**Background**

We build welding cells to order, about 20 a year, each for a single customer. The customers are small fabricators who join aluminium sheet into panels. They want a fenced robotic friction stir welding cell that one operator can load and run.

**Goals**

- Weld 4 mm aluminium sheets up to 1,300 × 1,800 mm, on fixtures up to 100 mm tall.
- Cover at least 1,200 × 900 mm in one setting. The sheet may be turned end for end once.
- Press with 8 kN down the tool and 2 kN along the seam, and stay within 0.5 mm of the seam.
- Turn the tool at up to 2,500 rpm, with 60 N·m available up to 1,500 rpm.
- Carry 700 kg at the robot's flange, for the customers' other heads.
- Move every robot axis at 70°/s or more, and let the arm point in any direction.
- Keep the robot's position through two months without power. Upkeep of that memory must not expose mains voltage.

**Constraints**

- Flange: ISO 9409-1-200-6-M12. Stir tools: 20 mm shank with a flat. Fixtures: 16 mm holes at 50 mm pitch.
- Loading height: 750 to 950 mm.
- Floor: 7.5 × 8.5 m, including cabinets and the open door, on a 300 mm concrete slab. Total mass: 8 t at most.
- The robot is moved by a 4 t truck with 150 × 60 mm forks.
- Supply: 400 V three-phase, 25 kW, and compressed air.
- Indoor hall with aluminium chips and dust; two shifts.
- Safety to ISO 10218-2: a guard at least 1.8 m high, and an interlocked door that opens from inside without power.
- Works cost: under €350,000.

We have machining, welding, painting and assembly in house. Local suppliers offer iron and light-alloy founding, forging, plate and sheet work, gear cutting, heat treatment, plating, extrusion, plastics moulding and electronics.

# The design

## From the seam to the joints

**1. A fixed arm, with the sheet turned once.** The table's middle lies 2,590 mm from J1, the upright axis. A sheet's near edge lies 1,600 mm from J1, so one setting runs to 2,500 mm and its far corners are at √(2,500² + 600²) = 2,571 mm. Covering all 1,800 mm at once would need about 0.8 m of travel under the robot. That carriage would have to carry the arm and the weld's 8 kN × 2.57 m = 21 kN·m. The brief allows turning the sheet, so the carriage goes.

**2. A 370 mm riser.** The lower arm is 1,120 mm long. The forearm is 1,285 mm, offset by 250 mm. The wrist reaches 2,826 mm from J1, but it must stand 1,005 mm above the tool's tip. Over a 100 mm fixture the tip reaches 2,676 mm. With the robot on the floor and the head turned the same way, it would reach 2,544 mm and miss the corners.

**3. Drive the elbow from the shoulder.** A motor and reducer at the elbow would hang on the end of the lower arm; the motor alone is 46 kg. Instead J2 and J3 sit face to face in the turret. J3 turns a crank, and a link moves the forearm through equal 735 mm levers. The crank's tail carries about 170 kg of steel slabs, which take about 1.8 kN·m off J3.

**4. Size the main axes for the weld.**

- J2: 8 kN × 0.924 m + 2 kN × 0.63 m = 8.7 kN·m, against 10 rated. The balancers add 5.9 the same way and the arm's weight works against them; what is left of the two has to be worked out.
- J3: 8 × 1.24 + 2 × 1.1 = 12 kN·m. The weight of forearm, wrist and head takes off about 4, but slabs and crank put 2 or more back (estimates). That leaves about 10, J3's whole rating.
- J1: 2 kN × 2.57 m = 5.1 kN·m, against 10.
- J5: 8 × 0.068 + 2 × 1.005 = 2.6 kN·m, against 3.4.

The main motors give 53 N·m. Through 26/18 gears and a 155:1 reducer that is 11.9 kN·m at welding speed, and their 3,000 rpm gives 80°/s. At 9 kW they can't hold both at once. J1 has nearly the same ratio, 225. The wrist motors give 22 N·m × 180 = 4.0 kN·m at low speed, and up to 100°/s on J4 and J5. J6 turns at about 160°/s.

**5. Springs carry the arm.** Two balancers pull from 155 mm above J2 to the elbow, with 10 kN each when the arm is upright and 35 kN when it is level. At the far corner J2 leans 56° and they give 2 × 21.4 kN × 0.138 m = 5.9 kN·m. Two nested springs share each barrel. The outer wire works at up to 430 MPa within 64° of upright, below its 490 MPa limit for many cycles.

## Keeping the tool on the seam

**6. One axle through the elbow.** Each balancer pulls 207 mm outside the ear's face, which tends to spread the ears and unload the taper bearings. A 70 mm tie between the trunnions, drawn up by two M20 screws, joins them into one axle. The trunnion's weakest place carries 35 kN × 145 mm ÷ 33,300 mm³ = 152 MPa. The tie screw's 170 kN ÷ 3,470 mm² adds 49, which makes 201 MPa, against a yield of 500 for heat-treated 42CrMo4 of this size. The balancer's pull swings it by only ±54 MPa.

**7. Support the pinions.** At rated torque the main pinions' teeth push with 44.6 N·m ÷ 22.5 mm = 2.0 kN, 128 mm beyond the motor's flange. Each pinion therefore has its own 6211 bearing, 52 mm from the mesh.

**8. Iron arm, aluminium forearm.** Ductile iron gives the turret, lower arm and wrist their stiffness. The forearm is A356, because iron with the same walls would weigh about 2.6 times as much out at the elbow.

**9. Measure force at the head.** A 20 kN six-axis sensor lies between flange and head, so the controller can hold the weld force. The 15 kW spindle motor sits directly on the shaft. At 3 l/min, a tenth of its power lost as heat warms the water by 1,500 ÷ (0.05 × 4,186) = 7 K. Filtered air keeps dust out of the head.

**10. A table wider than the sheet.** The top is 1,500 × 2,100 mm and 39.6 mm thick, on nine pads milled level. Box-section frames keep mass and cost below those of a cast bed. Two floor ties hold table and riser at their distance.

## Cables, power-off and people

**11. Keep water away from electricity.** Seven cables and three hoses rise through J1's 64 mm tube. The cables start at sockets on the base's box. The hoses start at a separate plate in its foot, which draws out with them attached. A sprung carriage takes up hose slack at the wrist.

**12. A swinging stop for J1.** A fixed stop would cost its own width of travel. A lever that the turret pushes over lets J1 reach 180° both ways.

**13. Battery in its own 6 V box.** The 15 Ah cells last 15 ÷ 0.006 = 2,500 h at the encoders' greatest draw. They are changed with the 400 V box shut.

**14. A fence cut to order.** Sawn grooved profiles and 4 mm polycarbonate make a 2 m guard that can follow each customer's floor. Reset is outside only. An inside lever draws the door's bolt mechanically.

## Making 20 a year

- **Sand castings:** base, gear plate, turret, shoulder covers, lower arm, crank, link, balancer eyes, wrist housing and yoke in ductile iron; forearm, head cap and head housing in A356. Patterns suit this volume; forging dies would not pay. The shapes need draft, core openings and 3 mm of machining stock.
- **Weldments:** riser, table, ties, fork pockets, door frame and stand from S235 section, bar and laser-cut plate; balancer barrels from S355 tube. Riser top and table pads are milled after welding.
- **Heavy plate:** table top, riser top and counterweights, flame cut.
- **Turned parts:** pins, shafts, sleeves and spindle parts; pins and shafts are ground on their bearing seats.
- **Gears:** 16MnCr5, hobbed and case hardened, with bores ground last.
- **Fence:** sawn 6063 profile, routed panes.
- **Small parts:** coiled springs, laser-cut gaskets and brackets, sawn cable trunking, one circuit board.
- **Bought:** motors, reducers, bearings, seals, bevel sets, sensor, stir tool, safety devices, cabinets and chiller.

## Assembly and service

1. Anchor the floor plates; set, align and tie riser and table.
2. Join turret, J1 reducer and base, and bolt them to the riser.
3. Hang lower arm and crank between the cheeks; push the shoulder reducers in from outside.
4. Build wrist and forearm at the bench. Pin on the forearm, draw up the tie, then fit link and weights.
5. Fit the balancers with the arm upright.
6. Add head, hoses, ducts, fence and cabinets.

The tool holder's draw screw is reached through the tool's bore, so the holder is changed with the head on the robot.

## Check against the brief

- **Sheet and weld field:** met; 1,007 mm deep at 1,200 mm width, against 900.
- **Weld force:** to be tested. J1 and J5 have torque to spare, but J2's isn't shown until weight and balancers are counted, and at the far corners J3 needs about its whole rated 10 kN·m. The larger shoulder reducers below will give both more room.
- **0.5 mm at the seam:** to be tested. The tip is 1.1 m below the elbow, so 0.45 mrad of twist in J3 alone uses it up. The arm's give under the weld must first be worked out from the reducers' stiffness, and the controller must correct the path for it.
- **Tool speed and torque:** met; 3,000 rpm, and 70 N·m up to about 2,000 rpm.
- **700 kg:** missed for continuous holding at full stretch, where J3 needs about 11 kN·m against 10 rated; its peak is 28 and its brake holds 20. Both shoulder reducers must be of a size rated above 11 kN·m, which may widen the turret. The motors' 11.9 kN·m is only 8% more, so their heating in this hold is to be tested. With the flange sideways, the load's centre must lie less than 195 mm from the flange, since the wrist's own weight counts too.
- **Axis speed, any direction:** met by the gearing; 80°/s, ±180°. Lifting 700 kg at full stretch takes J3 11 kN·m × 1.22 rad/s = 13 kW even at 70°/s, against its motor's 9. Either a short overload is worked out and tested to cover that, or J3 needs a larger motor. Pointing backwards within the safe zones is to be tested too, as the fence stands 1.7 m behind J1.
- **Position memory:** met; 104 days at worst.
- **Flange, shank, fixture grid:** met. A 1,300 mm ring for round fixtures has only ten free holes, as table screws take two places.
- **Loading height:** met; 830 mm.
- **Floor area:** met; 6.5 × 7.3 m with the door open.
- **Slab:** anchors fit its depth; pull-out to be tested.
- **Mass:** 6.7 t estimated; to be weighed.
- **Fork truck:** the forks fit the pockets, which are 190 × 90 mm inside; the robot's estimated 2.8 t is to be weighed.
- **25 kW:** to be tested. The motors' ratings add up to 55.5 kW, so fast moves and full spindle power must not coincide. The axes alone make 40.5 kW. The spindle's drive is therefore held to 17 kW, its full power with losses, and the robot controller holds the axes to 4 kW while the spindle turns and to 20 kW while it stands. Chiller and 24 V circuits take about 3 kW, which makes 24 kW at most. The limits may slow combined moves.
- **Dust, two shifts:** to be tested.
- **Guard and door:** 2 m high, with a powerless escape: met. ISO 10218-2 as a whole is to be tested.
- **Cost:** not costed; suppliers' prices have to be added up against the €350,000 before release. Sand castings, section frames, two equal shoulder drives and sawn fencing serve it.

Known weak spots:

- With the spindle on the robot's side of the flange, the table's outer 940 mm is beyond the upright tool's reach.
- The door is 760 mm wide, so large sheets go in on edge, and wide fixtures have to come over the fence. A second interlocked leaf of the same width must double the opening, so that fixtures roll in. The lock where the leaves meet, and the posts and header for the wider opening, have to be worked out.
- The arm can reach the fence, and only the controller's safe zones prevent it. The controller is therefore bought with zones that are safety-rated to performance level d. They end short of the fence by the stopping distance, which is still to be measured with 700 kg at full speed.
- J3's lower end and the J2–J3 sum have no buffers. J3 needs one on the turret, and the sum one at each of its two ends, between lower arm and forearm, all with their strength worked out for 700 kg at full speed.
- With the arm level, the balancer springs work at 610 MPa and set at 630. That is also above their 490 for many cycles, so their life past 64° has to be calculated, and J2's lean in regular work limited to suit.
- Thick places in base, turret and lower arm may hold voids; first castings need ultrasound.
- Some cast and sawn edges need dressing by hand.

Open points, not yet in the model that follows:

- Holding up its release: larger shoulder reducers, second door leaf and the three missing buffers.

design.py (build123d, millimetres) builds the pieces and their assembly, and ends with product, the parts list, where each made piece names the folder of its shop programs. Part 1 of 7:

FILE: design.py
"""Friction stir welding cell: a six-axis parallel-link robot of 700 kg payload with a spindle head, a fixture table and a fence.

The robot's pieces have x forward, y to its left and z up, each about its own joint. The cell has its origin on the floor under J1.
"""
import functools
import math
from collections import namedtuple
from types import SimpleNamespace

from build123d import *


# Axes
RISER_H, RISER_TOP_T, RISER_CHAMFER = 370, 42, 8  # its 45 plate is milled flat after welding
J2_X, J2_Z = 410, 940
ARM_L, ELBOW_OFFSET, FOREARM_L, FLANGE_L = 1120, 250, 1285, 300
CRANK_L, LINK_Y = 735, 100
WRIST_BEND = 90

# Shop
STOCK, DRAFT, LEAD_IN, CLAMP_HOLE, CLAMP_SINK = 3, 1.2, 0.8, 8, 15
LIGHT_PRESS, PRESS, DRIVE_FIT, SHRINK_FIT, SLIP, EASY_SLIP, SPIGOT_PLAY = 0.015, 0.03, 0.06, 0.09, 0.04, 0.09, 0.12  # each in the middle of its band
EDGE_BREAK, ROUGH_BREAK = 0.4, 1.5  # on rims that a hand meets; the larger where the outline is cast or flame cut
FLOAT = 0.02  # the play of a bearing ring that is pushed on by hand, or slides
CORD, CORD_GROOVE, GASKET_FITTED, SHIM_T = 3, (4, 2.3), 0.8, 2  # O-rings are squeezed 23%, flat gaskets 20%
PITCH = {3: 0.5, 4: 0.7, 5: 0.8, 6: 1, 8: 1.25, 10: 1.5, 12: 1.75, 14: 1.5, 16: 2, 20: 2.5, 22: 1.5, 30: 2, 32: 1.5, 60: 2}
CLEAR = {3: 3.4, 4: 4.5, 5: 5.5, 6: 6.6, 8: 9, 10: 11, 12: 13.5, 16: 17.5, 20: 22}
CAP_HEAD = {3: (5.5, 2.5), 4: (7, 3), 5: (8.5, 4), 6: (10, 5), 8: (13, 6), 10: (16, 8), 12: (18, 10), 16: (24, 14), 20: (30, 17)}  # ISO 4762
Key = namedtuple("Key", "w h length seat")
KEY, LONG_KEY, SMALL_KEY, KEY_HUB = Key(8, 7, 14, 4), Key(8, 7, 36, 4), Key(6, 6, 14, 3.5), {6: 2.8, 8: 3.3, 10: 3.3}  # DIN 6885
KEY_ROOM = 0.15  # the pinions and the J1 centre gear clear the bought shafts' keys; their shrink fits keep them free of backlash

# Servo motors
MOTOR_SQUARE, MOTOR_ROUND, MOTOR_FLANGE, MOTOR_PILOT, MOTOR_PCD = 174, 226, 18, 114.3, 200
MOTOR_SHAFT, MOTOR_SHAFT_L, MOTOR_KEY, MOTOR_GAP, MOTOR_O_RING = 35, 79, 10, 108, 120
MAIN_STACK, WRIST_STACK, BRAKE_L, ENCODER_D, ENCODER_L = 230, 205, 55, 150, 42
MOTOR_PLUG_Y = MOTOR_SQUARE / 2 + 30

# Gears
MODULE, BACKLASH = 2.5, 0.12
MAIN_PINION_Z, J1_GEAR_Z, SHOULDER_GEAR_Z, WRIST_PINION_Z, WRIST_GEAR_Z, TRANSFER_Z = 18, 90, 26, 40, 72, 25
MAIN_GEAR_W, WRIST_GEAR_W, TRANSFER_W = 25, 16, 20
PINION_TEETH, J1_GEAR_BORE, SHOULDER_GEAR_BORE = (114, 142), 100, 30
PINION_JOURNAL, PINION_NECK, PINION_SEAT, PINION_WAY = (66, 93), 38, (62, 90), 108  # the main pinions' bearing, from the motor's flange, and the cored way to its seat
J1_MOTOR_R = MODULE * (MAIN_PINION_Z + J1_GEAR_Z) / 2
SHOULDER_MOTOR_R = MODULE * (MAIN_PINION_Z + SHOULDER_GEAR_Z) / 2
WRIST_MOTOR_R = MODULE * (WRIST_PINION_Z + WRIST_GEAR_Z) / 2
TRANSFER_DROP = 2 * MODULE * TRANSFER_Z
J1_RATIO, SHOULDER_RATIO, J4_RATIO, J5_RATIO, J6_RATIO = 45, 155, 100, 100, 62
LARGE_BEVEL, SMALL_BEVEL = (38, 46, 62), (21, 30, 37)  # toe, heel and back, from the apex
J6_SEAT, END_GAP = 20, 0.5  # the small bevels keep a rim of 6.7 between keyway and tooth root; a shaft ends short of its gear, so that the washer clamps
MOTOR_SHOULDER, PINION_HUB, PINION_END, PINION_WASHER, PULLER_PCD = 6, 54, MOTOR_SHAFT_L + 2, (46, 5), 130

# Cycloidal reducers, from the output face
Reducer = namedtuple("Reducer", "carrier body flange length front back sun crank_r pcd per_post spread m case_pcd case_n lobes o_ring")
J1_RV = Reducer(400, 480, 570, 150, 100, 140, 120, 120, 330, 6, 12, 16, 526, 18, 29, 490)
SHOULDER_RV = Reducer(330, 410, 490, 145, 118, 140, 60, 80, 270, 6, 12, 16, 452, 16, 29, 420)
WRIST_RV = Reducer(200, 240, 300, 95, 25, 87, 80, 68, 156, 4, 18, 12, 272, 12, 23, 245)
CARRIER_SEAT = {rv: rv.length - 2 - rv.m for rv in (J1_RV, SHOULDER_RV, WRIST_RV)}
MAIN_BEARING_H, CARRIER_O_RINGS = 12, {J1_RV: (175,), SHOULDER_RV: (240, 300), WRIST_RV: (175,)}

# Bearings and seals: bore, outside, width
Taper = namedtuple("Taper", "bore outside width cone cup corner roller rollers angle lean apex reach")  # from the data sheets
ELBOW_BEARING = Taper(70, 125, 26.25, 24, 21, 2, 12.9, 20, 15.996, 14.144, -179.922, 199.5)
LINK_BEARING = Taper(50, 90, 21.75, 20, 17, 1.5, 9.4, 20, 15.996, 14.12, -127.99, 143.474)
NOSE_BEARING = Taper(60, 110, 23.75, 22, 19, 2, 11.8, 19, 14.931, 13.126, -170.172, 187.151)
Clip = namedtuple("Clip", "groove width t lug back hole gap")
EYE_CLIP, SHAFT_CLIP, NECK_CLIP = Clip(42.5, 1.85, 1.75, 6.7, 4.7, 2.5, 5.6), Clip(19, 1.3, 1.2, 4, 2.6, 2, 2.5), Clip(78, 2.65, 2.5, 7.8, 6.6, 3, 20)  # DIN 471 and 472
PINION_BEARING, PINION_CLIP = (55, 100, 21), Clip(52, 2.15, 2, 7.2, 5.4, 2.5, 7)  # DIN 471
EYE_BEARING, TUBE_BEARING, NECK_BEARING, SHAFT_BEARING = (45, 85, 28), (65, 100, 18), (45, 75, 16), (25, 52, 15)
LARGE_NEEDLE, SMALL_NEEDLE, HUB_BEARING = (45, 52, 20), (25, 32, 20), (200, 260, 25)
TAIL_BEARING, THRUST_BEARING, END_WASHER, END_CAP = (J6_SEAT, 47, 14), (25, 42, 4), (9, 28, 3), (62, 7)
ELBOW_SEAL, LINK_SEAL, J1_SEAL, WRIST_SEAL, NOSE_SEAL = (90, 125, 12), (60, 90, 7), (75, 95, 10), (65, 100, 10), (80, 100, 10)

# Base
BASE_FOOT = [(490, 180), (250, 430)]
BASE_FOOT_T, BASE_H, BASE_CONE = 48, 250, (425, 355)
BASE_BOLTS = [(455, 152), (345, 285), (240, 390)]
BASE_DOWELS = [(405, 220), (-405, -220)]
MASTER_SEATS, MASTER_Z = [(392, -76), (392, 76)], BASE_H - 25 - STOCK  # for the fixture that masters all six axes on the tool flange
STOP_POCKET_X, STOP_POCKET_Z, STOP_POCKET_HALF, STOP_PIVOT_Z = 408, 110, (52, 57), 150
STOP_LEVER, STOP_JOURNAL, STOP_WASHER_T = (48, 134, 25), 30, 2
J1_FACE, J1_FLOOR_T, PILOT_DEPTH = 95, 40, 6
BOX_X, BOX_W, BOX_H, BOX_WALL = (-660, -425), 230, 190, 22
BOX_LID_T, BOX_GASKET_T = 6, 2
BOX_SCREWS = [(x, y) for x in (-644, -540, -436) for y in (-101, 101)]
REAR_SOCKETS, SIDE_SOCKETS = {"J2": (-15, 45), "J1": (60, 45), "J3": (60, 130), "spindle": (-15, 130)}, {"J4": (-535, 45), "J5": (-605, 45), "J6": (-570, 115)}
UNIONS, BASE_EARTH_AT = {"feed": -30, "return": 0, "air": 30}, (-66, 90)  # the unions are on a plate in the foot, away from the connector box
UNION_PLATE, UNION_PLATE_AT, UNION_WINDOW, UNION_SCREWS = (140, 40, 8), (145, 24), (100, 36), [(-61, 0), (61, 0)]
HOSE_BOWS = {"feed": (250, -150), "return": (280, -120), "air": (315, -70)}  # slack under the J1 floor, with which the plate draws out by 150
HOSE_WAYS = {"feed": -60, "return": -20, "air": 10}  # from where each hose comes to the J1 tube
Lead = namedtuple("Lead", "d r angle")  # where each cable and hose lies in the J1 tube
LEADS = {"spindle": Lead(16, 0, 0), "J6": Lead(13, 17, 20), "J5": Lead(13, 17, 80), "J3": Lead(16, 17, 140), "J1": Lead(16, 17, 200), "J2": Lead(16, 17, 260),
         "J4": Lead(13, 17, 320), "feed": Lead(8, 27, 290), "return": Lead(8, 27, 350), "air": Lead(8, 27, 50)}
HARNESS_R, HARNESS_ANGLE = 15.5, {"J6": 20, "air": 80, "J5": 140, "feed": 200, "J4": 260, "return": 320}  # round the spindle's cable
BATTERY_BOX, BATTERY_BOX_AT, BATTERY_WALL, BATTERY_FLOOR, BATTERY_GLAND_AT = (180, 160, 52), (-585, 95), 3, 8, (-26, -62)  # on the connector box's left wall
BATTERY_BOX_SCREWS, BATTERY_COVER_SCREWS = [(x, y) for x in (-52, 76) for y in (-57, 57)], [(x, y) for x in (-83, 83) for y in (-73, 73)]
BOARD_AT, BOARD_SIZE, BOARD_T, STANDOFF_L = (-52, 0), (60, 100), 1.6, 12
BOARD_HOLES = [(x, y) for x in (-24, 24) for y in (-44, 44)]
BOARD_PLUGS = [(0, 36), (0, -24), (0, -36)]
BATTERY_AT, BATTERY_SCREWS = (28, 0), [(-41, 0), (41, 0)]
HOSE_BAR_X, HOSE_BAR_Y, HOSE_BAR, HOSE_LEG_X, HOSE_LEG_L, CROSS_BAR = (-965, -505), -68, 30, -845, 190, (50, 450, 10)
CROSS_BAR_HOLES = [(0, -195), (0, 60), (0, 195)]

# Turret
GEAR_PLATE_Z, GEAR_PLATE_T, J1_MOTOR_ANGLE = J1_FACE + J1_RV.back, 55, 220
J1_MOTOR_Z = J1_FACE + J1_RV.length + 2 + PINION_TEETH[1]
J1_INLET, J1_OUTLET, HARNESS_POST_AT = (150, 180), (190, 260), (135, 130)  # radius and angle on the gear plate
DECK_Z, DECK_T, DECK_D, DECK_OPENING = GEAR_PLATE_Z + GEAR_PLATE_T, 50, 664, 480
CHEEK_Y, CHEEK_R, CHEEK_SEAT = (215, 293), 280, 240
CHEEK_RIM = [(J2_X, J2_Z, CHEEK_R), (-130, 705, 25), (-130, 330, 25), (235, 335, 30), (655, 625, 35)]
CHEEK_POCKET = [(-105, 375, 25), (220, 375, 25), (480, 570, 25), (215, 690, 40), (90, 880, 25), (-105, 700, 25)]
CHEEK_CABLE_HOLE = (40, 720)
CHEEK_CLAMP_HOLES = [(x, z) for x in (-70, 20, 110, 200) for z in (410, 650)] + [(620, 660)]  # they hold it on the gantry
BUFFER_Z, BUFFERS = 640, [(635, -105), (635, 10)]  # the lower arm meets them 2 degrees past its range
REAR_BUFFERS = {-1: (34, 180, 922, 41), 1: (223, 170, 611, -24)}  # x, y, z and lean of those that stop the lower arm going back and the crank going down
J1_NOSE = [(310, 75, 0), (398, 17, 15), (435, 17, 6)]
J1_DOG, J1_DOG_X = [(43, DECK_Z + 40), (43, DECK_Z + 4), (14, DECK_Z - 32)], (-435, -398)
TURRET_FLOOR = [(242, 300), (275, 300), (625, 555), (625, 602), (684, 602), (684, BUFFER_Z), (590, BUFFER_Z), (590, 575), (242, 338)]
FLOOR_ROOT = [(70, 342), (CHEEK_Y[0], 400)]  # y and z of the haunches through which the cheek that lies lower in the mould is fed
FORK_PAD_Y, FORK_PADS, FORK_SCREW_Z, FORK_SCREW_PITCH = 335, (-60, 385), 560, 80
FORK_TUBE, FORK_X, FORK_Z, FORK_LUG = (200, 100, 5), (-290, 480), 416, (140, 175, 20)
COVER_Y, COVER_T = CHEEK_SEAT + SHOULDER_RV.back - SHOULDER_RV.front, 15
COVER_PORT_R, COVER_PORT_Z = 174, 31
COVER_RIBS, PIVOT_BORE = (-52, -22, 22, 52), 48
HUB_FACE, HUB_WALL, HUB_R, HUB_RIM = CHEEK_SEAT - SHOULDER_RV.front, 36, 255, 203
SHOULDER_MOTOR_Y = HUB_FACE + SHOULDER_RV.length + 2 + PINION_TEETH[1]

# Lower arm
ARM_HALF, ARM_WALL, EAR_Y, EAR_R = 203, 16, (140, 208), 105
ARM_FRONT = [(HUB_R, 0), (252, 690), (205, 930)]
ARM_BACK = (-125, 480)
ARM_WAIST = (76, 266, 520)
ARM_CROTCH = [(300, 770), (62, 975), (14, 975), (-160, 600), (-160, 1300), (300, 1300)]
EAR_BOSS_D, EAR_BOSS_LEAN = 180, 8  # the solid end of each hollow ear
CROTCH_R, ARM_PAD_ROOM = 20, [(220, 74), (248, 100, 10), (248, 230, 10), (220, 283)]  # the core follows the front pad, which keeps the wall even
ARM_WINDOWS, ARM_CLAMPS = [(0, 400), (-60, 790)], [(-100, 250), (-100, 425)]
ELBOW_BOW, ELBOW_CLAMP_LEAN = (-500, -330, -170), 20  # 1170 of harness between clamps that are 580 to 1110 apart; it bends no tighter than R 130
ARM_BOSSES, ARM_BOSS_Y = [(-20, 450), (-20, 720)], 211  # tapped, for equipment on the arm's left side
ARM_CLAMP_HOLES = [(0, -185), (-160, 92), (160, 92)]  # they hold it on the gantry
JOURNAL_SEAT, JOURNAL_FLANGE, PRESSER, PRESSER_PCD, PRESSER_NIP = 206, (232, 10), (244, 296, 6), 279, 0.25  # the ring may be 0.12 under its width
PRESSER_Y = ARM_WAIST[0] - 1
TRUNNION_FLANGE, TRUNNION_PCD = (164, 24), 132
ELBOW_TIE_SEAL, ELBOW_TIE_WAY, ELBOW_TIE_PILOT = (70, 85, 8), 76, (50, 6)  # the tie lies between the trunnions, inside the forearm
ELBOW_TIE_SCREW, ELBOW_TIE_HOLES, ELBOW_TIE_SEAT = (20, 300), (22, 32), 348  # class 12.9, tightened to 170 kN; its head is sunk in the trunnion

# Crank, counterweights and link
CRANK_PLATE_Y, FORK_GAP, FORK_HALF = 188, 38, 68
CRANK_NECK = [(-120, -185, 0), (-120, 175, 0), (-400, 108, 200), (-680, 98, 150)]
CRANK_TAIL = [(-920, 190, 60), (-1130, 205, 40), (-1195, 40, 40), (-1195, -48, 25), (-960, -48, 80), (-790, -122, 80)]
WEIGHT_RIM = [(-905, 60, 25), (-905, 165, 25), (-960, 198, 40), (-1132, 212, 35), (-1202, 40, 40), (-1202, -52, 25), (-1030, -52, 30)]
WEIGHT_SCREWS = [(-1100, 145), (-1120, 10), (-975, 120)]
CRANK_RIB, CRANK_PLUG_AT = (-625, -595, -108, 84), (-868, 128)
WEIGHT_SEAT, NEAR_WEIGHT_T, FAR_WEIGHT_T = 191, 100, 130  # flame-cut slabs, too thick to cast
LINK_EYE_R, LINK_W, LINK_BAR, LINK_SHOULDER = 68, 68, (80, 46), 4
LINK_CLAMP_Z = (110, 200, ARM_L - 200, ARM_L - 110)  # holes that hold it on the gantry
PIN_HEAD, PIN_PCD = (100, 10), 82

# Forearm: x, half width, above and below J4, corner bevel, corner radius
FOREARM_ROWS = [(-235, 130, 185, 135, 16, 12), (20, 130, 185, 135, 16, 12), (230, 130, 160, 132, 55, 12),
                (520, 130, 158, 132, 55, 12), (650, 130, 156, 132, 60, 20), (720, 130, 131, 131, 75, 112)]
FOREARM_WALL, FOREARM_NECK, FOREARM_FRONT, FOREARM_FLANGE_T = 22, 256, 890, 30
LUG_Y, LUG_SEAT = 130, 40
GREASE_ROOM, LUG_HOLLOW, ELBOW_INLET_Y, ELBOW_OUTLET_Y = (112, 8), 70, 87, 115.5  # a wall of 12 with a seal on the tie closes each elbow bearing's seat
LUG_RIM = [(-325, -62, 15), (-90, -62, 60), (-50, -112, 70), (95, -112, 90), (140, 95, 110), (430, 128, 0), (430, 170, 0), (-325, 170, 0)]
LEVER_RIM, LEVER_CHEEK, LEVER_SLOT_X = [(-CRANK_L, 0, 58), (-300, 8, 68)], (-470, 5, 62), -565
LEVER_POCKET, LEVER_ROOT = [(-500, 4, 30), (-378, 2, 30), (-352, 42, 20)], [(-440, 60), (-440, 72), (-385, 79), (-350, 92), (-320, 118), (-320, 60)]
LEVER_GUSSET, LEVER_GUSSET_Z = [(-310, 0), (-150, 110), (-310, 110)], (44, 76)  # it carries the lever's top flange on into the side wall
GRIP_STOCK = 11  # on the lever's bosses, which the jaws hold
SIDE_PAD_Y, SIDE_PAD_AT, SIDE_PAD = 140, (-34, 162), (250, 115)
SIDE_PAD_SCREWS = [(SIDE_PAD_AT[0] + x, SIDE_PAD_AT[1] + z) for x in (-100, 100) for z in (-35, 35)]
TOP_PADS, NECK_PAD_SCREWS = [(400, 632, 72, 165), (655, 712, 50, 162)], [(684, -26), (684, 26)]  # from x, to x, half width, height over J4
NECK_SPOT_D, NECK_SPOT_DEPTH = 20, 2.5  # spot faces under the screws' heads
LEVER_RIB = (-322, -292, -55, 135)
GEARBOX_X, GEARBOX_FLOOR, GEARBOX_HALF, BULKHEAD_T, RETAINER_PCD = -330, -250, 244, 30, 140
GEARBOX_RIM = [(0, 272, 35), (-272, 0, 35), (-146, -124, 30), (0, -128, 200), (146, -124, 30), (272, 0, 35)]
MOTOR_PLATE_T = 25
PLATE_SCREWS = [(y * s, z) for y, z in ((122, 122), (50, 200), (205, 45), (205, -45), (85, -106)) for s in (-1, 1)]
PLATE_DOWELS, PLATE_INLET, PLATE_OUTLET = [(-165, 75), (165, 75)], (0, -85), (95, 95)
GEARBOX_CLAMP_X, STEADY_X, J4_TUBE_BORE, J5_TUBE_BORE = -285, 445, 51, 31
RACE_PRESS = 0.04  # of a hub on an h6 raceway
STEADY_L, STEADY_GROOVE = 30, (29, 6)
WRIST_GEAR_X = {"J4": -292, "J5": -310, "J6": -328}
WRIST_MOTOR_ANGLE = {"J4": 90, "J5": 0, "J6": 180}
J5_LIP_X = WRIST_GEAR_X["J6"] + WRIST_GEAR_W + THRUST_BEARING[2] + SHIM_T
J4_TUBE_X = (-280, FOREARM_FRONT + 35)
J5_TUBE_X = (J5_LIP_X + 4, FOREARM_L - SMALL_BEVEL[2] - THRUST_BEARING[2] - SHIM_T)
J6_SHAFT_X = (GEARBOX_X - TAIL_BEARING[2] - 4, FOREARM_L - SMALL_BEVEL[0] - END_GAP)
J4_TUBE_KEYS = ((TUBE_BEARING[0], GEARBOX_FLOOR - 10, KEY), (TUBE_BEARING[0], FOREARM_FRONT + 14, LONG_KEY))  # the section that the tube's wall allows
J5_TUBE_KEYS = ((NECK_BEARING[0], J5_TUBE_X[0] + 10, KEY), (NECK_BEARING[0], J5_TUBE_X[1] - 10, KEY))
J6_RELIEF_D, J6_RELIEF_W = 17, 4  # the wheel runs out in a round neck at each gear's shoulder
J6_SHAFT_KEYS = ((J6_SEAT, WRIST_GEAR_X["J6"] + 7, SMALL_KEY), (J6_SEAT, J6_SHAFT_X[1] - 8, SMALL_KEY))
SEAL_PLATE_D, SEAL_PLATE_X, J4_PORT_X = 218, (850, 864), 872

# Wrist
J4_FACE = FOREARM_FRONT + WRIST_RV.back - FOREARM_L
WRIST_FLANGE, NECK_D, NECK_BORE, SLEEVE_SEAT, NECK_SEAT = (250, 33), 124, 98, (104, 30), 72
J5_FACE, BEVEL_BOX_D, BEVEL_BOX_Y, WRIST_PILOT = -66, 132, 80, 3
SUPPORT_Y = BEVEL_BOX_Y - WRIST_SEAL[2] - TUBE_BEARING[2]  # the bearing that carries the yoke's oval arm
J5_RV = WRIST_RV._replace(front=45)
WRIST_PAD, WRIST_PAD_HOLES = (-190, -105, 26, 70), [(-172, 12), (-122, 12)]  # from x, to x, half width, height
YOKE_RIB, YOKE_RIB_Y = [(50, -128, 10), (78, -154, 10), (78, -168, 0)], 72
YOKE_RING_T, YOKE_FLANGE_T, TOOL_FLANGE_T = J5_RV.front - 4, 23, 20
YOKE_BUTTRESS = [(48, -114, 20), (102, -148, 15), (102, -172, 0)]  # the neck clears it at both ends of J5
J6_FACE = TOOL_FLANGE_T - FLANGE_L
OVAL_Y, OVAL_FLOOR, OVAL_COVER_T, OVAL_GASKET_T = (84, 150), 106, 6, 1
OVAL_ROOM, IDLER_FLOAT = [(0, 0, 48), (0, -TRANSFER_DROP, 48)], 0.2
OVAL_RIM = [(0, 0, 74), (-18, -130, 56), (18, -130, 56)]
OVAL_SCREWS = [(0, 62), (-62, 0), (62, 0), (-62, -75), (62, -75), (-56, -152), (56, -152)]
CARTRIDGE_Y, CARTRIDGE_FLANGE, CARTRIDGE_PCD, TRANSFER_Y = (40, 112), 88, 77, 118
CROSS_SHAFT_KEYS = ((SHAFT_BEARING[0], TRANSFER_Y + TRANSFER_W / 2, KEY), (J6_SEAT, SMALL_BEVEL[0] + END_GAP + 8, SMALL_KEY))
ISO_FLANGE = SimpleNamespace(d=250, pcd=200, pilot=125, m=12, pin=12)  # ISO 9409-1-200-6-M12

# Balancers
BALANCER_Y, PIVOT_R, PIVOT_BOSS_Y = 415, 155, 385
BARREL_D, BARREL_WALL, BARREL_Z, BARREL_LID_T = 236, 12, (180, 795), 20
EYE_R, EYE_W, EYE_SHANK, ROD_D, ROD_THREAD = 57, 44, 105, 45, 30
DISC_Z, SPIGOT, SPRING_GUIDE, ROD_BUSH, EYE_PIN_D, EYE_PIN_IN = (190, 210), 5, 20, (55, 60, 70, 5), 6, 27
NUT_ROOM, NUT_SEAT = 72, DISC_Z[0] + 32  # the rod's nut is sunk in the disc, which leaves the barrel's length to the springs
BALANCER_L, SPRING_TOP = ARM_L - PIVOT_R, BARREL_Z[1] - SPIGOT
Spring = namedtuple("Spring", "outer wire coils free seat")  # together 10 kN with the arm upright and 35 kN with it level
# The two springs are wound to opposite hands, so that they can't catch in each other. Their wires work at 170 to 430 MPa within 64 degrees of upright,
# under the 490 that 1400 MPa bar bears for many cycles, and at 610 with the arm level, under the 630 at which it sets.
OUTER_SPRING, INNER_SPRING = Spring(204, 28, 11, 645, DISC_Z[1]), Spring(140, 19, 16, 628, DISC_Z[1] + SPRING_GUIDE)

# Spindle head, down from the tool flange
ADAPTER_D, ADAPTER_T, SENSOR_D, SENSOR_T, SENSOR_PCD = 400, 25, 380, 40, (356, 160)
SPINDLE_X, HEAD_R, HEAD_HALF, HEAD_BACK, HEAD_SPLIT, HEAD_BOTTOM = -68, 172, 152, (-225, -300, 110), -165, -460
HEAD_TOP = -ADAPTER_T - SENSOR_T
RIM_DOWELS, HUB_DOWELS = [(side * SENSOR_PCD[0] / 2, 0) for side in (-1, 1)], [(0, side * SENSOR_PCD[1] / 2) for side in (-1, 1)]
HEAD_SCREWS = [(x, y * s) for x, y in ((48, 98), (-195, 126), (-275, 40)) for s in (-1, 1)]
CAP_RIB_X, CAP_RIB = -190, (44, 8)
HEAD_DOWELS, ENCODER_RING_D, ENCODER_SCREWS = [(78, 45), (-262, -85)], 80, [(52, -14), (52, 14)]
STATOR_D, STATOR_Z, AIR_GAP_D, SLEEVE_FLANGE, LEAD_Z = 200, (-385, -215), 120, (260, 20), -205
JACKET_D, JACKET_Z, JACKET_SEAT, JACKET_RINGS = (220, 236), (-395, -217), (222, 14), {210: -389, 215: -239}
WATER_D, WATER_ROOMS, WATER_PORTS = 215, ((-382, -316), (-310, -246)), {"feed": -348, "return": -278}
FITTING_L, GLAND_L, PURGE_AT, HEAD_EARTH_AT = 50, 20, (-208, -55), (60, -270)
GLAND_HOLES, SHORT_FITTING_L = {"motor": (12, -3), "encoder": (5, 7)}, 24
NOSE_PILOT, NOSE_PCD, NOSE_END, NOSE_CAP, NOSE_CAP_PCD, NOSE_SEATS = 140, 174, -565, (170, 14), 130, (-540, -465)
NOSE_TOP, NOSE_SHIELD, NOSE_PORT_Z, MOTOR_DRAIN_R = -415, (58, 114, 5), -515, 107  # the nose stands 15 above the drained floor of the motor's room
SPINDLE_TOP, GAUGE_Z, GAUGE_D, TAPER, DRIVE_PIN_PCD = -140, -600, 44.45, 7 / 24, 62  # size 40 steep taper
HOLDER_END, TOOL_TIP, TOOL_SHANK = -680, -705, (20, 40)
TAPER_L, DRAW_SEAT = 67, HOLDER_END + 54
PROBE_FLATS, SHOULDER_DISH = 3.8, [(15, TOOL_TIP + 4), (6, TOOL_TIP + 4.5)]  # the probe flares into the dish
HEAD_GUIDE_AT, HEAD_BOX_AT, AIR_FILTER_AT = (172, -182), (-300, 172), (-245, 80)
HEAD_BRACKET_SCREWS = [(-215, -10), (-280, -10)]
HEAD_BOX_SCREWS = [(-32, -32), (32, 32)]
CAP_CLAMP_HOLES, HEAD_DRAINS = [(-20, -105), (-20, 105), (-150, 0)], [(-222, -62), (-222, 62)]  # they also hold the castings on the mill

# Dress pack on the forearm
DRESS_Z, DRESS_T, DRESS_X = 450, 8, (-150, 345)
DRESS_POSTS, DRESS_POST, DRESS_CLAMP_AT = [(255, 5), (140, -50)], (50, 140), (-120, 35)
RETURN_AT, RETURN_SCREWS = (75, 52), [(-70, 0), (45, 0)]
RETURN_ENDS, RETURN_ROD, CARRIAGE_L, RETURN_STROKE, RETURN_EYE_Z = 126, (24, 28, 42), 40, 150, 88  # the rods' diameter, y and z
RETURN_SPRING = Spring(32, 2.5, 20, 250, CARRIAGE_L - RETURN_ENDS)  # the two pull back with 60 to 290 N
GUIDE_ARM_SCREWS, GUIDE_AT, GUIDE_ARM_T = [(322, -55), (322, 55)], (900, -90), 12
CLAMP_D, GUIDE_D = 80, 160
FOREARM_BOX_IN, FOREARM_BOX_OUT = (-75, 25, 60), (75, 38, 88)

# Feet, riser and table
FLOOR_PLATE, SMALL_PLATE, PLATE_T, PLATE_OFFSET, ANCHOR_PITCH = 440, 280, 25, 75, 360
SHOE, SHOE_T, SHOE_OFFSET, SHOE_SCREWS = 220, 20, 40, [(70, 70), (75, -66), (-66, 75)]
LEG, LEG_WALL, GUSSET, PUSH_BLOCK = 100, 6, (90, 160, 12), (130, 70, 25)
PUSH_SCREWS, RISER_SKID, LIFTING_LUG = [(-22, 13), (22, 13)], (220, 100, 20), (130, 120, 20)
RISER_TOP, RISER_LEGS, RISER_BEAM_H, GROUND_PLATE_T = 1000, 440, 150, 39.6
TABLE_Y, TABLE_TOP, BEARER_H, GRID_PITCH, GRID_HOLE = -2590, (1500, 2100), 120, 50, 16
TABLE_PAD = (60, 20)  # milled level and tapped after welding
TABLE_POSTS, TABLE_FRAME_Z, PANEL_T, TABLE_WINDOW, BEARER_L = (650, 700), (110, 650), 4, (240, 190), 1900
FIXTURE_PCD = 1300
TOP_SCREWS = [(x, y) for x in (-650, 0, 650) for y in (-850, 0, 850)]
EDGE_STOP, CLAMP_NOTCH, CLAMP_NOTCH_Y = (150, 25, 30), (60, 30), (-220, 0, 220)
TIE_X, TIE, TIE_END = 490, (100, 80), (150, 185, 12)
TABLE_SEAT = TABLE_FRAME_Z[1] + BEARER_H + TABLE_PAD[1]
TABLE_H = TABLE_SEAT + GROUND_PLATE_T
RISER_LEG_L = RISER_H - RISER_TOP_T - PLATE_T - SHOE_T
TABLE_LEG_L = TABLE_FRAME_Z[0] + LEG - PLATE_T - SHOE_T
TIE_L = 60 - RISER_LEGS - PLATE_OFFSET - FLOOR_PLATE / 2 - (TABLE_Y + TABLE_POSTS[1] + LEG / 2 + TIE_END[2])
JUNCTION_BOX, JUNCTION_AT = (130, 320, 420), (690, 150, 230)
JUNCTION_SCREWS = [(x, y) for x in (-35, 35) for y in (-120, 120)]
SETTER_AT, SETTER_BRACKET_T = (-790, -160, 300), 10

# Fence
FENCE_H, RAIL, POST_W, PANE_T, GROOVE, PANE_PLAY = 2000, 40, 60, 4, (4.4, 12), 0.7
FENCE_X, FENCE_Y = (-2780, 2820), (-4250, 1710)
FENCE_SIDES = {  # start, direction, clear width of each bay
    "Front": ((-2800, FENCE_Y[0]), 0, (1165, 820, 820, 820, 820, 775)),
    "Left": ((FENCE_X[0], -4230), 90, (940, 940, 940, 940, 940, 775, 45)),
    "Back": ((-2760, FENCE_Y[1]), 0, (940, 940, 940, 940, 940, 480)),
    "Right": ((FENCE_X[1], -3010), 90, (660, 940, 940, 940, 940)),
    "Corner": ((FENCE_X[1], -4270), 90, (400,))}
PANE_H = (FENCE_H - 3 * RAIL) / 2 + 2 * (GROOVE[1] - PANE_PLAY)
MID_RAIL_Z = FENCE_H / 2
ANCHOR_FROM_POST, ANCHOR_SUNK, CORNER_SCREW_Z, RAIL_PIN = 30, 14, (400, 1700), (4, 24)
DOOR_Y, DOOR_Z, DOOR_TUBE, HINGE_Z, LOCK_Z = (-3780, -3020), (15, 1995), 25, (300, 1700), 1450
REQUEST_Z, HORN_Z, INSIDE_STOP_Z, LEVER_Z = 1345, 1050, 760, 90
ESCAPE_SQUARE, ESCAPE_ROSE = 8, 72
HEADER_T, HEADER_SCREW_Y = 10, {"Corner": (-4040, -3850), "Right": (-2910, -2760)}
HINGE_Y, HINGE_OUT, FITTING_PITCH, TOWER_AT = -3015, 9, 50, 75
POST_SCREW_Y, STILE_SCREW_Y, LEAF_T = 5 + RAIL / 2, 5 + DOOR_TUBE / 2, 6
DOOR_PANE_SCREWS, STOP_LEAD_Z = (-900, -450, 0, 450, 900), 540
HINGE_FITTINGS, LOCK_FITTINGS = tuple(("-", z) for z in HINGE_Z), (("+", LOCK_Z), ("+", REQUEST_Z), ("-", HORN_Z), ("-", INSIDE_STOP_Z))
LATCH_POST, LATCH_Z = ("Front", 3), 1200

# Ducts, cabinets and operator stand
DUCT_LID, STAND_GUSSET = (305, 20), (80, 110, 10)
DUCT, DUCT_WALL, DUCT_CORNER, DUCT_L = (300, 132), 2, (2600, 1684), (4025, 4800)
DUCT_HOLE, DUCT_PASSAGE, DUCT_INLETS = 50, (60, 120, 180, 240), ((150, 220, 3900), (1120, 2260, 2330, 3880))  # round the corner, and over the conduits in the floor
CABINET, CABINET_AT, CABINET_FOOT, CABINET_ANCHORS = (1020, 345, 1620), (1180, 2272), (50, 200, 35), (40, 170)
CONTROLLER, CONTROLLER_AT, FLOOR_BAR = (760, 535, 1150), (2380, 2182), (890, 50, 6)
CHILLER, CHILLER_AT = (400, 460, 850), (-1580, 2095)
STAND_AT, STAND_PLATE, STAND_H, PANEL_BOX = (2430, -4630), (400, 12), 1100, (400, 160, 390)
STAND_POST_L = STAND_H - 10 - STAND_PLATE[1]
PANEL_SCREWS = [(x, y) for x in (-85, 85) for y in (-45, 45)]

CUT = Mode.SUBTRACT
FOOTED = (Align.CENTER, Align.CENTER, Align.MIN)
CORNERS = [(1, 1), (-1, 1), (-1, -1), (1, -1)]
SIDES = {"J2": -1, "J3": 1}


# Places. A place's z points out of the face that it lies on.

def at(axis, level, u=0, v=0, turn=0):
    way = 1 if axis[0] == "+" else -1
    origin, x_dir, z_dir = {"X": ((level, u, v), (0, 1, 0), (way, 0, 0)), "Y": ((u, level, v), (1, 0, 0), (0, way, 0)),
                            "Z": ((u, v, level), (1, 0, 0), (0, 0, way))}[axis[1]]
    return Location(Plane(origin, x_dir, z_dir)) * Rot(0, 0, turn)


def beside(side, level, x=0, z=0):
    return at("+Y" if side > 0 else "-Y", side * level, x, z)


def spots(axis, level, points):
    return [at(axis, level, *point) for point in points]


def polar(r, angle):
    return r * math.cos(math.radians(angle)), r * math.sin(math.radians(angle))


def bolt_circle(place, pcd, count, first=None):
    first = 180 / count if first is None else first
    return [place * Pos(*polar(pcd / 2, first + 360 * k / count)) for k in range(count)]


def carrier_bolts(place, rv):
    return [place * Pos(*polar(rv.pcd / 2, post + rv.spread * (k - (rv.per_post - 1) / 2))) for post in (0, 120, 240) for k in range(rv.per_post)]


def case_bolts(place, rv):
    return bolt_circle(place, rv.case_pcd, rv.case_n)


def up(places, height):
    return [place * Pos(0, 0, height) for place in places]


def on(frames, places):
    frames, places = (item if isinstance(item, list) else [item] for item in (frames, places))
    return [frame * place for frame in frames for place in places]


def shifted(points, origin):
    return [(u + origin[0], v + origin[1]) for u, v in points]


def seat_on(body, start, way):
    """Where a line first meets a cast skin, with x as near to upright as it goes."""
    hit, normal = min(body.find_intersection_points(Axis(start, way)), key=lambda found: found[0].dot(Vector(way)))
    return Location(Plane(hit, Vector(0, 0, 1) - normal * normal.Z, normal))


FLIP = Rot(180, 0, 0)


# Sketches

def outline(corners):
    """A face through corners (u, v) or (u, v, radius)."""
    points, edges, ends = [Vector(c[0], c[1]) for c in corners], [], []
    for k, point in enumerate(points):
        radius = corners[k][2] if len(corners[k]) > 2 else 0
        back, ahead = (points[k - 1] - point).normalized(), (points[(k + 1) % len(points)] - point).normalized()
        half = math.radians(back.get_angle(ahead)) / 2
        ends.append((point + back * radius / math.tan(half), point + ahead * radius / math.tan(half)))
        if radius:
            edges.append(Edge.make_three_point_arc(ends[k][0], point + (back + ahead).normalized() * (radius / math.sin(half) - radius), ends[k][1]))
    edges += [Edge.make_line(ends[k - 1][1], ends[k][0]) for k in range(len(ends)) if (ends[k - 1][1] - ends[k][0]).length > 1e-6]
    face = Face(Wire(edges))
    return face if face.normal_at().Z > 0 else -face


def belt(circles):
    """A face drawn taut round circles (u, v, radius), anticlockwise; a negative radius is a hollow."""
    normals, edges = [], []
    for (u0, v0, r0), (u1, v1, r1) in zip(circles, circles[1:] + circles[:1]):
        normals.append(math.degrees(math.atan2(v1 - v0, u1 - u0) - math.acos((r0 - r1) / math.hypot(u1 - u0, v1 - v0))))
        edges.append(Edge.make_line(Vector(u0, v0) + polar(r0, normals[-1]), Vector(u1, v1) + polar(r1, normals[-1])))
    for k, (u, v, r) in enumerate(circles):
        wrap = (normals[k] - normals[k - 1]) % 360 - 360 * (r < 0)
        edges.append(Edge.make_three_point_arc(*(Vector(u, v) + polar(r, normals[k - 1] + wrap * share) for share in (0, 0.5, 1))))
    face = Face(Wire(edges))
    return face if face.normal_at().Z > 0 else -face


def span(u0, u1, v0, v1, radius=0):
    return outline([(u0, v0, radius), (u1, v0, radius), (u1, v1, radius), (u0, v1, radius)])


def oblong(width, height, radius=0, u=0, v=0):
    return span(u - width / 2, u + width / 2, v - height / 2, v + height / 2, radius)


def disc(d, u=0, v=0):
    return Face(Wire.make_circle(d / 2, Plane((u, v, 0))))


def regular(across, sides):
    return outline([polar(across / 2 / math.cos(math.pi / sides), (k + 0.5) * 360 / sides) for k in range(sides)])


def lay(sketch, axis, level):
    return {"X": Plane.YZ.offset(level), "Y": Plane.XZ.offset(-level), "Z": Plane.XY.offset(level)}[axis] * sketch


# Features. Each works on the open BuildPart, and those that a machine cuts are kept with the piece.

FEATURES = [[]]


def note(kind, **sizes):
    FEATURES[-1].append(SimpleNamespace(kind=kind, **sizes))


def piece(function):
    @functools.cache
    @functools.wraps(function)
    def build(*sizes):
        FEATURES.append([])
        part = function(*sizes)
        FEATURES_OF[id(part)] = FEATURES.pop()
        return part
    return build


FEATURES_OF = {}


def features(part, *kinds):
    return [feature for feature in FEATURES_OF[id(part)] if feature.kind in kinds]


def prism(sketch, axis, start, end, draft=0, edge=0):
    way = Vector(*(float(axis == name) for name in "XYZ")) * (end - start)
    base = lay(sketch, axis, start).face()
    base = base if base.normal_at().dot(way) > 0 else -base
    solid = Solid.extrude_taper(base, way, draft) if draft else Solid.extrude(base, way)
    return solid.fillet(edge, solid.faces().sort_by(Axis((0, 0, 0), way))[-1].edges()) if edge else solid


def pad(sketch, axis, start, end, draft=0, edge=0, mode=Mode.ADD):
    """Extrudes a sketch between two levels, with draft and a radius on its far edge."""
    add(prism(sketch, axis, start, end, draft, edge), mode=mode)


def parted(sketch, axis, low, high, edge=0, parting=0, mode=Mode.ADD):
    """A cast body, drafted both ways from its parting."""
    add(prism(sketch, axis, parting, low, DRAFT, edge).fuse(prism(sketch, axis, parting, high, DRAFT, edge)), mode=mode)


def blend(axis, *sections, mode=Mode.ADD):
    add(Solid.make_loft([lay(sketch, axis, level).outer_wire() for level, sketch in sections], ruled=True), mode=mode)


def spun(points):
    """A solid turned about z from (diameter, z) points."""
    return Solid.revolve(Face(Wire.make_polygon([(d / 2, 0, z) for d, z in points])), 360, Axis.Z)


def revolved(points, places=Location(), mode=Mode.ADD):
    solid = spun(points)
    add([place * solid for place in on(Location(), places)], mode=mode)


def stepped(start, steps):
    points = []
    for *diameters, end in steps:
        points += [(diameters[0], start), (diameters[-1], end)]
        start = end
    return [point for k, point in enumerate(points) if not k or point != points[k - 1]]


def turned(start, outside, inside=None, lead=LEAD_IN):
    """A turned body from z = start: steps (diameter, to z) or cones (from, to diameter, to z), with every square edge chamfered."""
    outer = stepped(start, outside)
    corners = outer + stepped(start, inside or [(0, outside[-1][-1])])[::-1]
    profile = []
    for k, (d, z) in enumerate(corners):
        back, ahead = (Vector((other[0] - d) / 2, other[1] - z) for other in (corners[k - 1], corners[(k + 1) % len(corners)]))
        size = min(lead, back.length / 2.5, ahead.length / 2.5)
        if d > 12 * (k >= len(outer)) and size > 0.25 and ahead.cross(back).Z > 0 and abs(ahead.dot(back)) < 1e-9:
            profile += [(d + 2 * size * way.normalized().X, z + size * way.normalized().Y) for way in (back, ahead)]
        else:
            profile.append((d, z))
    revolved(profile)
    note("turned", profile=profile)


def groove(d, start, end, outside):
    revolved([(d, start), (outside + 2, start), (outside + 2, end), (d, end)], mode=CUT)
    note("groove", d=d, start=start, end=end, outside=outside)


def bore_groove(d, start, end, inside):
    pad(disc(d), "Z", start, end, mode=CUT)
    note("groove", d=d, start=start, end=end, outside=inside)


def face_groove(place, o_ring):
    width, depth = CORD_GROOVE
    revolved([(o_ring + CORD + side * width, z) for side, z in ((-1, -depth), (1, -depth), (1, 0), (-1, 0))], place, CUT)


def thread(m, start, end, male=True, pitch=None):
    """A negative pitch cuts its own thread."""
    note("thread", m=m, start=start, end=end, male=male, pitch=pitch or PITCH[m])


def plate(sketch, thickness):
    extrude(sketch, thickness, dir=(0, 0, 1))
    note("plate", sketch=sketch, thickness=thickness)


def box_section(width, height, wall, length):
    extrude(oblong(width, height, 2 * wall) - oblong(width - 2 * wall, height - 2 * wall, wall), length, dir=(0, 0, 1))
    note("sawn", section={"type": "box", "w": width, "h": height, "wall": wall, "r": 2 * wall}, start=0, end=length)


def profile_section(corners, hollows, length):
    extrude(outline(corners) - [outline(hollow) for hollow in hollows], length, dir=(0, 0, 1))
    note("sawn", section={"type": "polygon", "outline": corners, "holes": hollows}, start=0, end=length)


def drill(places, d, depth, sink=0, reamed=False):
    mouth = [(sink, 0), (d, (d - sink) / 2)] if sink else [(d, 0)]
    revolved([(0, 0), *mouth, (d, -depth), (0, -depth - 0.3 * d)], places, CUT)
    note("drill", places=places, d=d, depth=depth, sink=sink, reamed=reamed)


def tap(places, m, depth):
    core, drilled = m - PITCH[m], depth + 2 * PITCH[m]
    revolved([(0, 0), (m, 0), (m, -depth), (core, -depth), (core, -drilled), (0, -drilled - 0.3 * core)], places, CUT)
    note("tap", places=places, d=m, depth=depth, core=core, drilled=drilled)


def bore(place, d, depth, inner=0, fit=True, cored=True, way=math.inf):
    """A bored seat with its lead-in. Its floor is faced in to the diameter inner, and tools reach it through an opening of the diameter way."""
    mouth = [(d + 2 * LEAD_IN, 0), (d, -LEAD_IN)] if fit else [(d, 0)]
    above = STOCK + 1
    revolved([(0, above), (mouth[0][0], above), *mouth, (d, -depth), (0, -depth)], place, CUT)
    for one in on(Location(), place):
        note("bore", place=one, d=d, depth=depth, inner=inner, fit=fit, cored=cored, way=way)


def face_off(place, d, inner=0, stock=STOCK):
    """Takes the casting's stock off a round face."""
    revolved([(inner, 0), (d, 0), (d, stock + 5), (inner, stock + 5)], place, CUT)
    for one in on(Location(), place):
        note("face", place=one, d=d, inner=inner, stock=stock)


def mill_flat(place, width, height, radius=12, stock=STOCK):
    extrude(place * oblong(width, height, radius), stock + 5, mode=CUT)
    note("flat", place=place, width=width, height=height, radius=radius, stock=stock)


def break_rims(builder, places, size=EDGE_BREAK):
    """Chamfers the outer edge of the flat face that lies level with each place."""
    rims = []
    for place in places:
        plane = Plane(place)
        level = builder.faces().filter_by(plane).filter_by(lambda face: plane.contains(face.center(), 0.001))
        rims.append(level.sort_by(SortBy.AREA)[-1].outer_wire())
        note("rim", place=place, wire=rims[-1], size=size)
    chamfer(list(dict.fromkeys(edge for rim in rims for edge in rim.edges())), size)


def both_faces(thickness):
    return [at("-Z", 0), at("+Z", thickness)]


def keyway(d, start, end, width=KEY.w, room=0):
    slot = width + room
    pad(span(0, d / 2 + KEY_HUB[width], -slot / 2, slot / 2), "Z", start, end, mode=CUT)
    note("keyway", width=slot, to=d / 2 + KEY_HUB[width], start=start, end=end)


def key_place(d, z, key):
    return at("+X", d / 2 - key.seat, 0, z)


def keyseats(seats):
    for d, z, key in seats:
        extrude(key_place(d, z, key) * oblong(key.w, key.length, key.w / 2), key.h, mode=CUT)
        note("keyseat", place=key_place(d, z, key), width=key.w, height=key.length, radius=key.w / 2, stock=key.seat + 0.4)

def fitted_key(d, start, end, width=KEY.w):
    pad(oblong(width - 0.04, end - start, width / 2 - 0.5, 0, (start + end) / 2), "X", d / 2 - 3, d / 2 + KEY_HUB[width] - 0.3)


def tip_d(count):
    return MODULE * (count + 2)


def teeth(count, start, end):
    """Cuts the gaps of a 20 degree involute gear, with a tooth on +x."""
    pitch_r = MODULE * count / 2
    base_r, root_r, out_r = pitch_r * math.cos(math.radians(20)), pitch_r - 1.25 * MODULE, pitch_r + 1.2 * MODULE

    def unwound(r):
        angle = math.acos(min(1, base_r / r))
        return math.tan(angle) - angle

    def half_gap(r):
        return math.degrees(math.pi / 2 / count + BACKLASH / 2 / pitch_r - unwound(pitch_r) + unwound(r))

    radii = [root_r + (out_r - root_r) * k / 6 for k in range(7)]
    flanks = [[Vector(*polar(r, 180 / count + side * half_gap(r))) for r in radii] for side in (-1, 1)]
    gap = Face(Wire([*map(Edge.make_spline, flanks), *(Edge.make_line(flanks[0][k], flanks[1][k]) for k in (0, -1))]))
    cutter = prism(gap, "Z", start - 1, end + 1)
    add([Rot(0, 0, 360 * k / count) * cutter for k in range(count)], mode=CUT)
    note("teeth", count=count, start=start, end=end)


def dowel_holes(places, d, depth, play=0):
    drill(places, d + play, depth, sink=d + 1.2, reamed=True)


def motor_seat(place):
    """The motor's pilot and the seat in which its pinion's bearing floats are cut in one set-up."""
    bore(place, MOTOR_PILOT, 7, PINION_WAY)
    tap(bolt_circle(place, MOTOR_PCD, 4), 12, 26)
    bore(place * Pos(0, 0, -PINION_SEAT[0]), PINION_BEARING[1] + FLOAT, PINION_SEAT[1] - PINION_SEAT[0], PINION_BEARING[1] - 2 * STOCK, way=PINION_WAY)


def pinion_core(place):
    cored = PINION_BEARING[1] - 2 * STOCK
    revolved([(0, -PINION_TEETH[0]), (cored, -PINION_TEETH[0]), (cored, -PINION_SEAT[0]), (PINION_WAY, -PINION_SEAT[0]), (PINION_WAY, 0), (PINION_WAY - 2, 30), (0, 30)], place)


# Standard parts

@piece
def make_cap_screw(m, length):
    head, key = CAP_HEAD[m]
    with BuildPart() as screw:
        revolved([(0, -length), (m - 1, -length), (m, 0.5 - length), (m, 0), (head, 0), (head, 0.9 * m), (head - 0.2 * m, m), (0, m)])
        pad(regular(key, 6), "Z", 0.45 * m, m, mode=CUT)
        note("standard", name=f"ISO4762 M{m}x{length}")
    return screw.part


@piece
def make_sunk_screw(m, length):
    with BuildPart() as screw:
        revolved([(0, -length), (0.8 * m, -length), (m, 0.1 * m - length), (m, -0.62 * m), (2.24 * m, 0), (0, 0)])
        pad(regular(0.64 * m, 6), "Z", -0.44 * m, 0, mode=CUT)
        note("standard", name=f"ISO10642 M{m}x{length}")
    return screw.part


@piece
def make_set_screw(m, length):
    with BuildPart() as screw:
        turned(-length, [(m, 0)], lead=0.6)
        pad(regular(m / 2, 6), "Z", -m / 2, 0, mode=CUT)
        note("standard", name=f"ISO4026 M{m}x{length}")
    return screw.part


@piece
def make_flange_screw():
    with BuildPart() as screw:
        revolved([(0, -12), (5, -12), (6, -11.5), (6, 0), (13.6, 0), (13.6, 1.2), (10, 1.2), (6, 3.3), (0, 3.3)])
        pad(regular(4, 6), "Z", 1.2, 3.3, mode=CUT)
        thread(6, -12, 0)
    return screw.part


@piece
def make_concrete_screw():
    with BuildPart() as screw:
        revolved([(0, ANCHOR_SUNK - RAIL), (12, ANCHOR_SUNK - RAIL), (12, -5.25), (22.5, 0), (0, 0)])
        pad(regular(8, 6), "Z", -5, 0, mode=CUT)
        thread(12, ANCHOR_SUNK - RAIL, -6, pitch=-8)
    return screw.part


@piece
def make_o_ring(d):
    with BuildPart() as ring:
        Torus((d + CORD) / 2, CORD / 2)
        note("standard", name=f"ORING {d}x{CORD}")
    return ring.part


@piece
def make_hose_fitting(thread_l, length):
    with BuildPart() as fitting:
        turned(-thread_l, [(14, 0), (17, length)], [(6, length - 16), (8.2, length)], lead=0)
        pad(regular(19, 6) - disc(12), "Z", length - 14, length - 6)
        thread(14, -thread_l, 0)
    return fitting.part


@piece
def make_cable_gland():
    with BuildPart() as gland:
        turned(-12, [(32, 0), (35, GLAND_L)])
        pad(regular(36, 6), "Z", 0, 6)
        for d, y in GLAND_HOLES.values():
            pad(disc(d + 0.4, 0, y), "Z", -12, GLAND_L, mode=CUT)
        thread(32, -12, 0)
    return gland.part


@piece
def make_earth_stud():
    with BuildPart() as terminal:
        turned(-14, [(8, 0), (16, 9), (8, 19)], lead=0)
        for z in (0, 9):
            pad(regular(17, 6), "Z", z, z + 6)
        thread(8, -14, 0)
    return terminal.part


@piece
def make_nut(m, across, height):
    with BuildPart() as nut:
        pad(regular(across, 6) - disc(m), "Z", 0, height)
        thread(m, 0, height, male=False)
    return nut.part


@piece
def make_lock_nut():
    with BuildPart() as nut:
        turned(0, [(80, 11)], [(60, 11)], lead=0)
        with PolarLocations(40, 4):
            Box(6, 7, 11, align=FOOTED, mode=CUT)
        thread(60, 0, 11, male=False)
    return nut.part


@piece
def make_anchor(grip):
    """Stud, washer and nut of a bonded anchor. It ends at the floor"""
    with BuildPart() as anchor:
        turned(-grip, [(20, 0), (44, 4), (20, 28)], lead=0)
        pad(regular(30, 6), "Z", 4, 22)
    return anchor.part


@piece
def make_dowel(d, length):
    with BuildPart() as dowel:
        turned(0, [(d, length)], lead=d / 10)
        note("standard", name=f"ISO2338 {d}x{length}")
    return dowel.part


@piece
def make_key(size):
    with BuildPart() as key:
        pad(oblong(size.w - 0.04, size.length - 0.2, size.w / 2 - 0.02), "Z", 0, size.h)
    return key.part


@piece
def make_ring(size):
    """A washer, or a needle thrust bearing with its two washers."""
    d, outside, width = size
    with BuildPart() as ring:
        pad(disc(outside) - disc(d + 0.1), "Z", 0, width)
    return ring.part


@piece
def make_bore_circlip(size):
    outer = size.groove / 2
    with BuildPart() as clip:
        with BuildSketch():
            Circle(outer)
            with Locations((0, -0.2 * size.back)):
                Circle(outer - 0.8 * size.back, mode=CUT)
            Rectangle(size.gap, outer, align=(Align.CENTER, Align.MAX), mode=CUT)
            with Locations(*[polar(outer - 0.7 * size.lug, angle) for angle in (250, 290)]):
                Circle(size.lug / 2)
                Circle(size.hole / 2, mode=CUT)
        extrude(amount=size.t)
    return clip.part


@piece
def make_circlip(size):
    inner, lug, back, hole, wide, gap = size.groove / 2, size.lug, size.back, size.hole, 2 * size.hole, size.gap
    across = (gap + wide) / 2
    down = math.sqrt((inner + lug - hole) ** 2 - across ** 2)
    with BuildPart() as clip:
        with BuildSketch() as flat:
            with Locations((0, 0.2 * back)):
                Circle(inner + 0.8 * back)
            with Locations((-across, -0.6 * inner), (across, -0.6 * inner)):
                Rectangle(wide, inner + lug, align=(Align.CENTER, Align.MAX))
            Circle(inner + lug, mode=Mode.INTERSECT)
            Circle(inner, mode=CUT)
            Rectangle(gap, inner + 2 * lug, align=(Align.CENTER, Align.MAX), mode=CUT)
            fillet(flat.vertices(), 0.15 * back)
            with Locations((-across, -down), (across, -down)):
                Circle(hole / 2, mode=CUT)
        extrude(amount=size.t)
    return clip.part


@piece
def make_bearing_ring(size, outer, grooved):
    """One ring of a ball, roller or needle bearing. The inner ring carries the row that runs in the outer's groove"""
    d, outside, width = size
    race = d + (outside - d) * (0.55 if grooved else 0.32)
    with BuildPart() as ring:
        pad(disc(outside) - disc(race + 0.4) if outer else disc(race) - disc(d), "Z", 0, width)
        if grooved:
            with Locations((0, 0, width / 2)):
                Torus((d + outside) / 4, (outside - d) / 7 + 0.05 * outer, mode=CUT if outer else Mode.ADD)
    return ring.part


@piece
def make_taper_cup(size):
    """Its back lies on z = 0."""
    slope = math.tan(math.radians(size.angle))
    with BuildPart() as ring:
        Cylinder(size.outside / 2, size.cup, align=FOOTED)
        fillet(ring.edges().filter_by(GeomType.CIRCLE).sort_by(Axis.Z)[0], 1.5)
        Cone(0.04 - size.apex * slope, 0.04 + (size.cup - size.apex) * slope, size.cup, align=FOOTED, mode=CUT)
    return ring.part
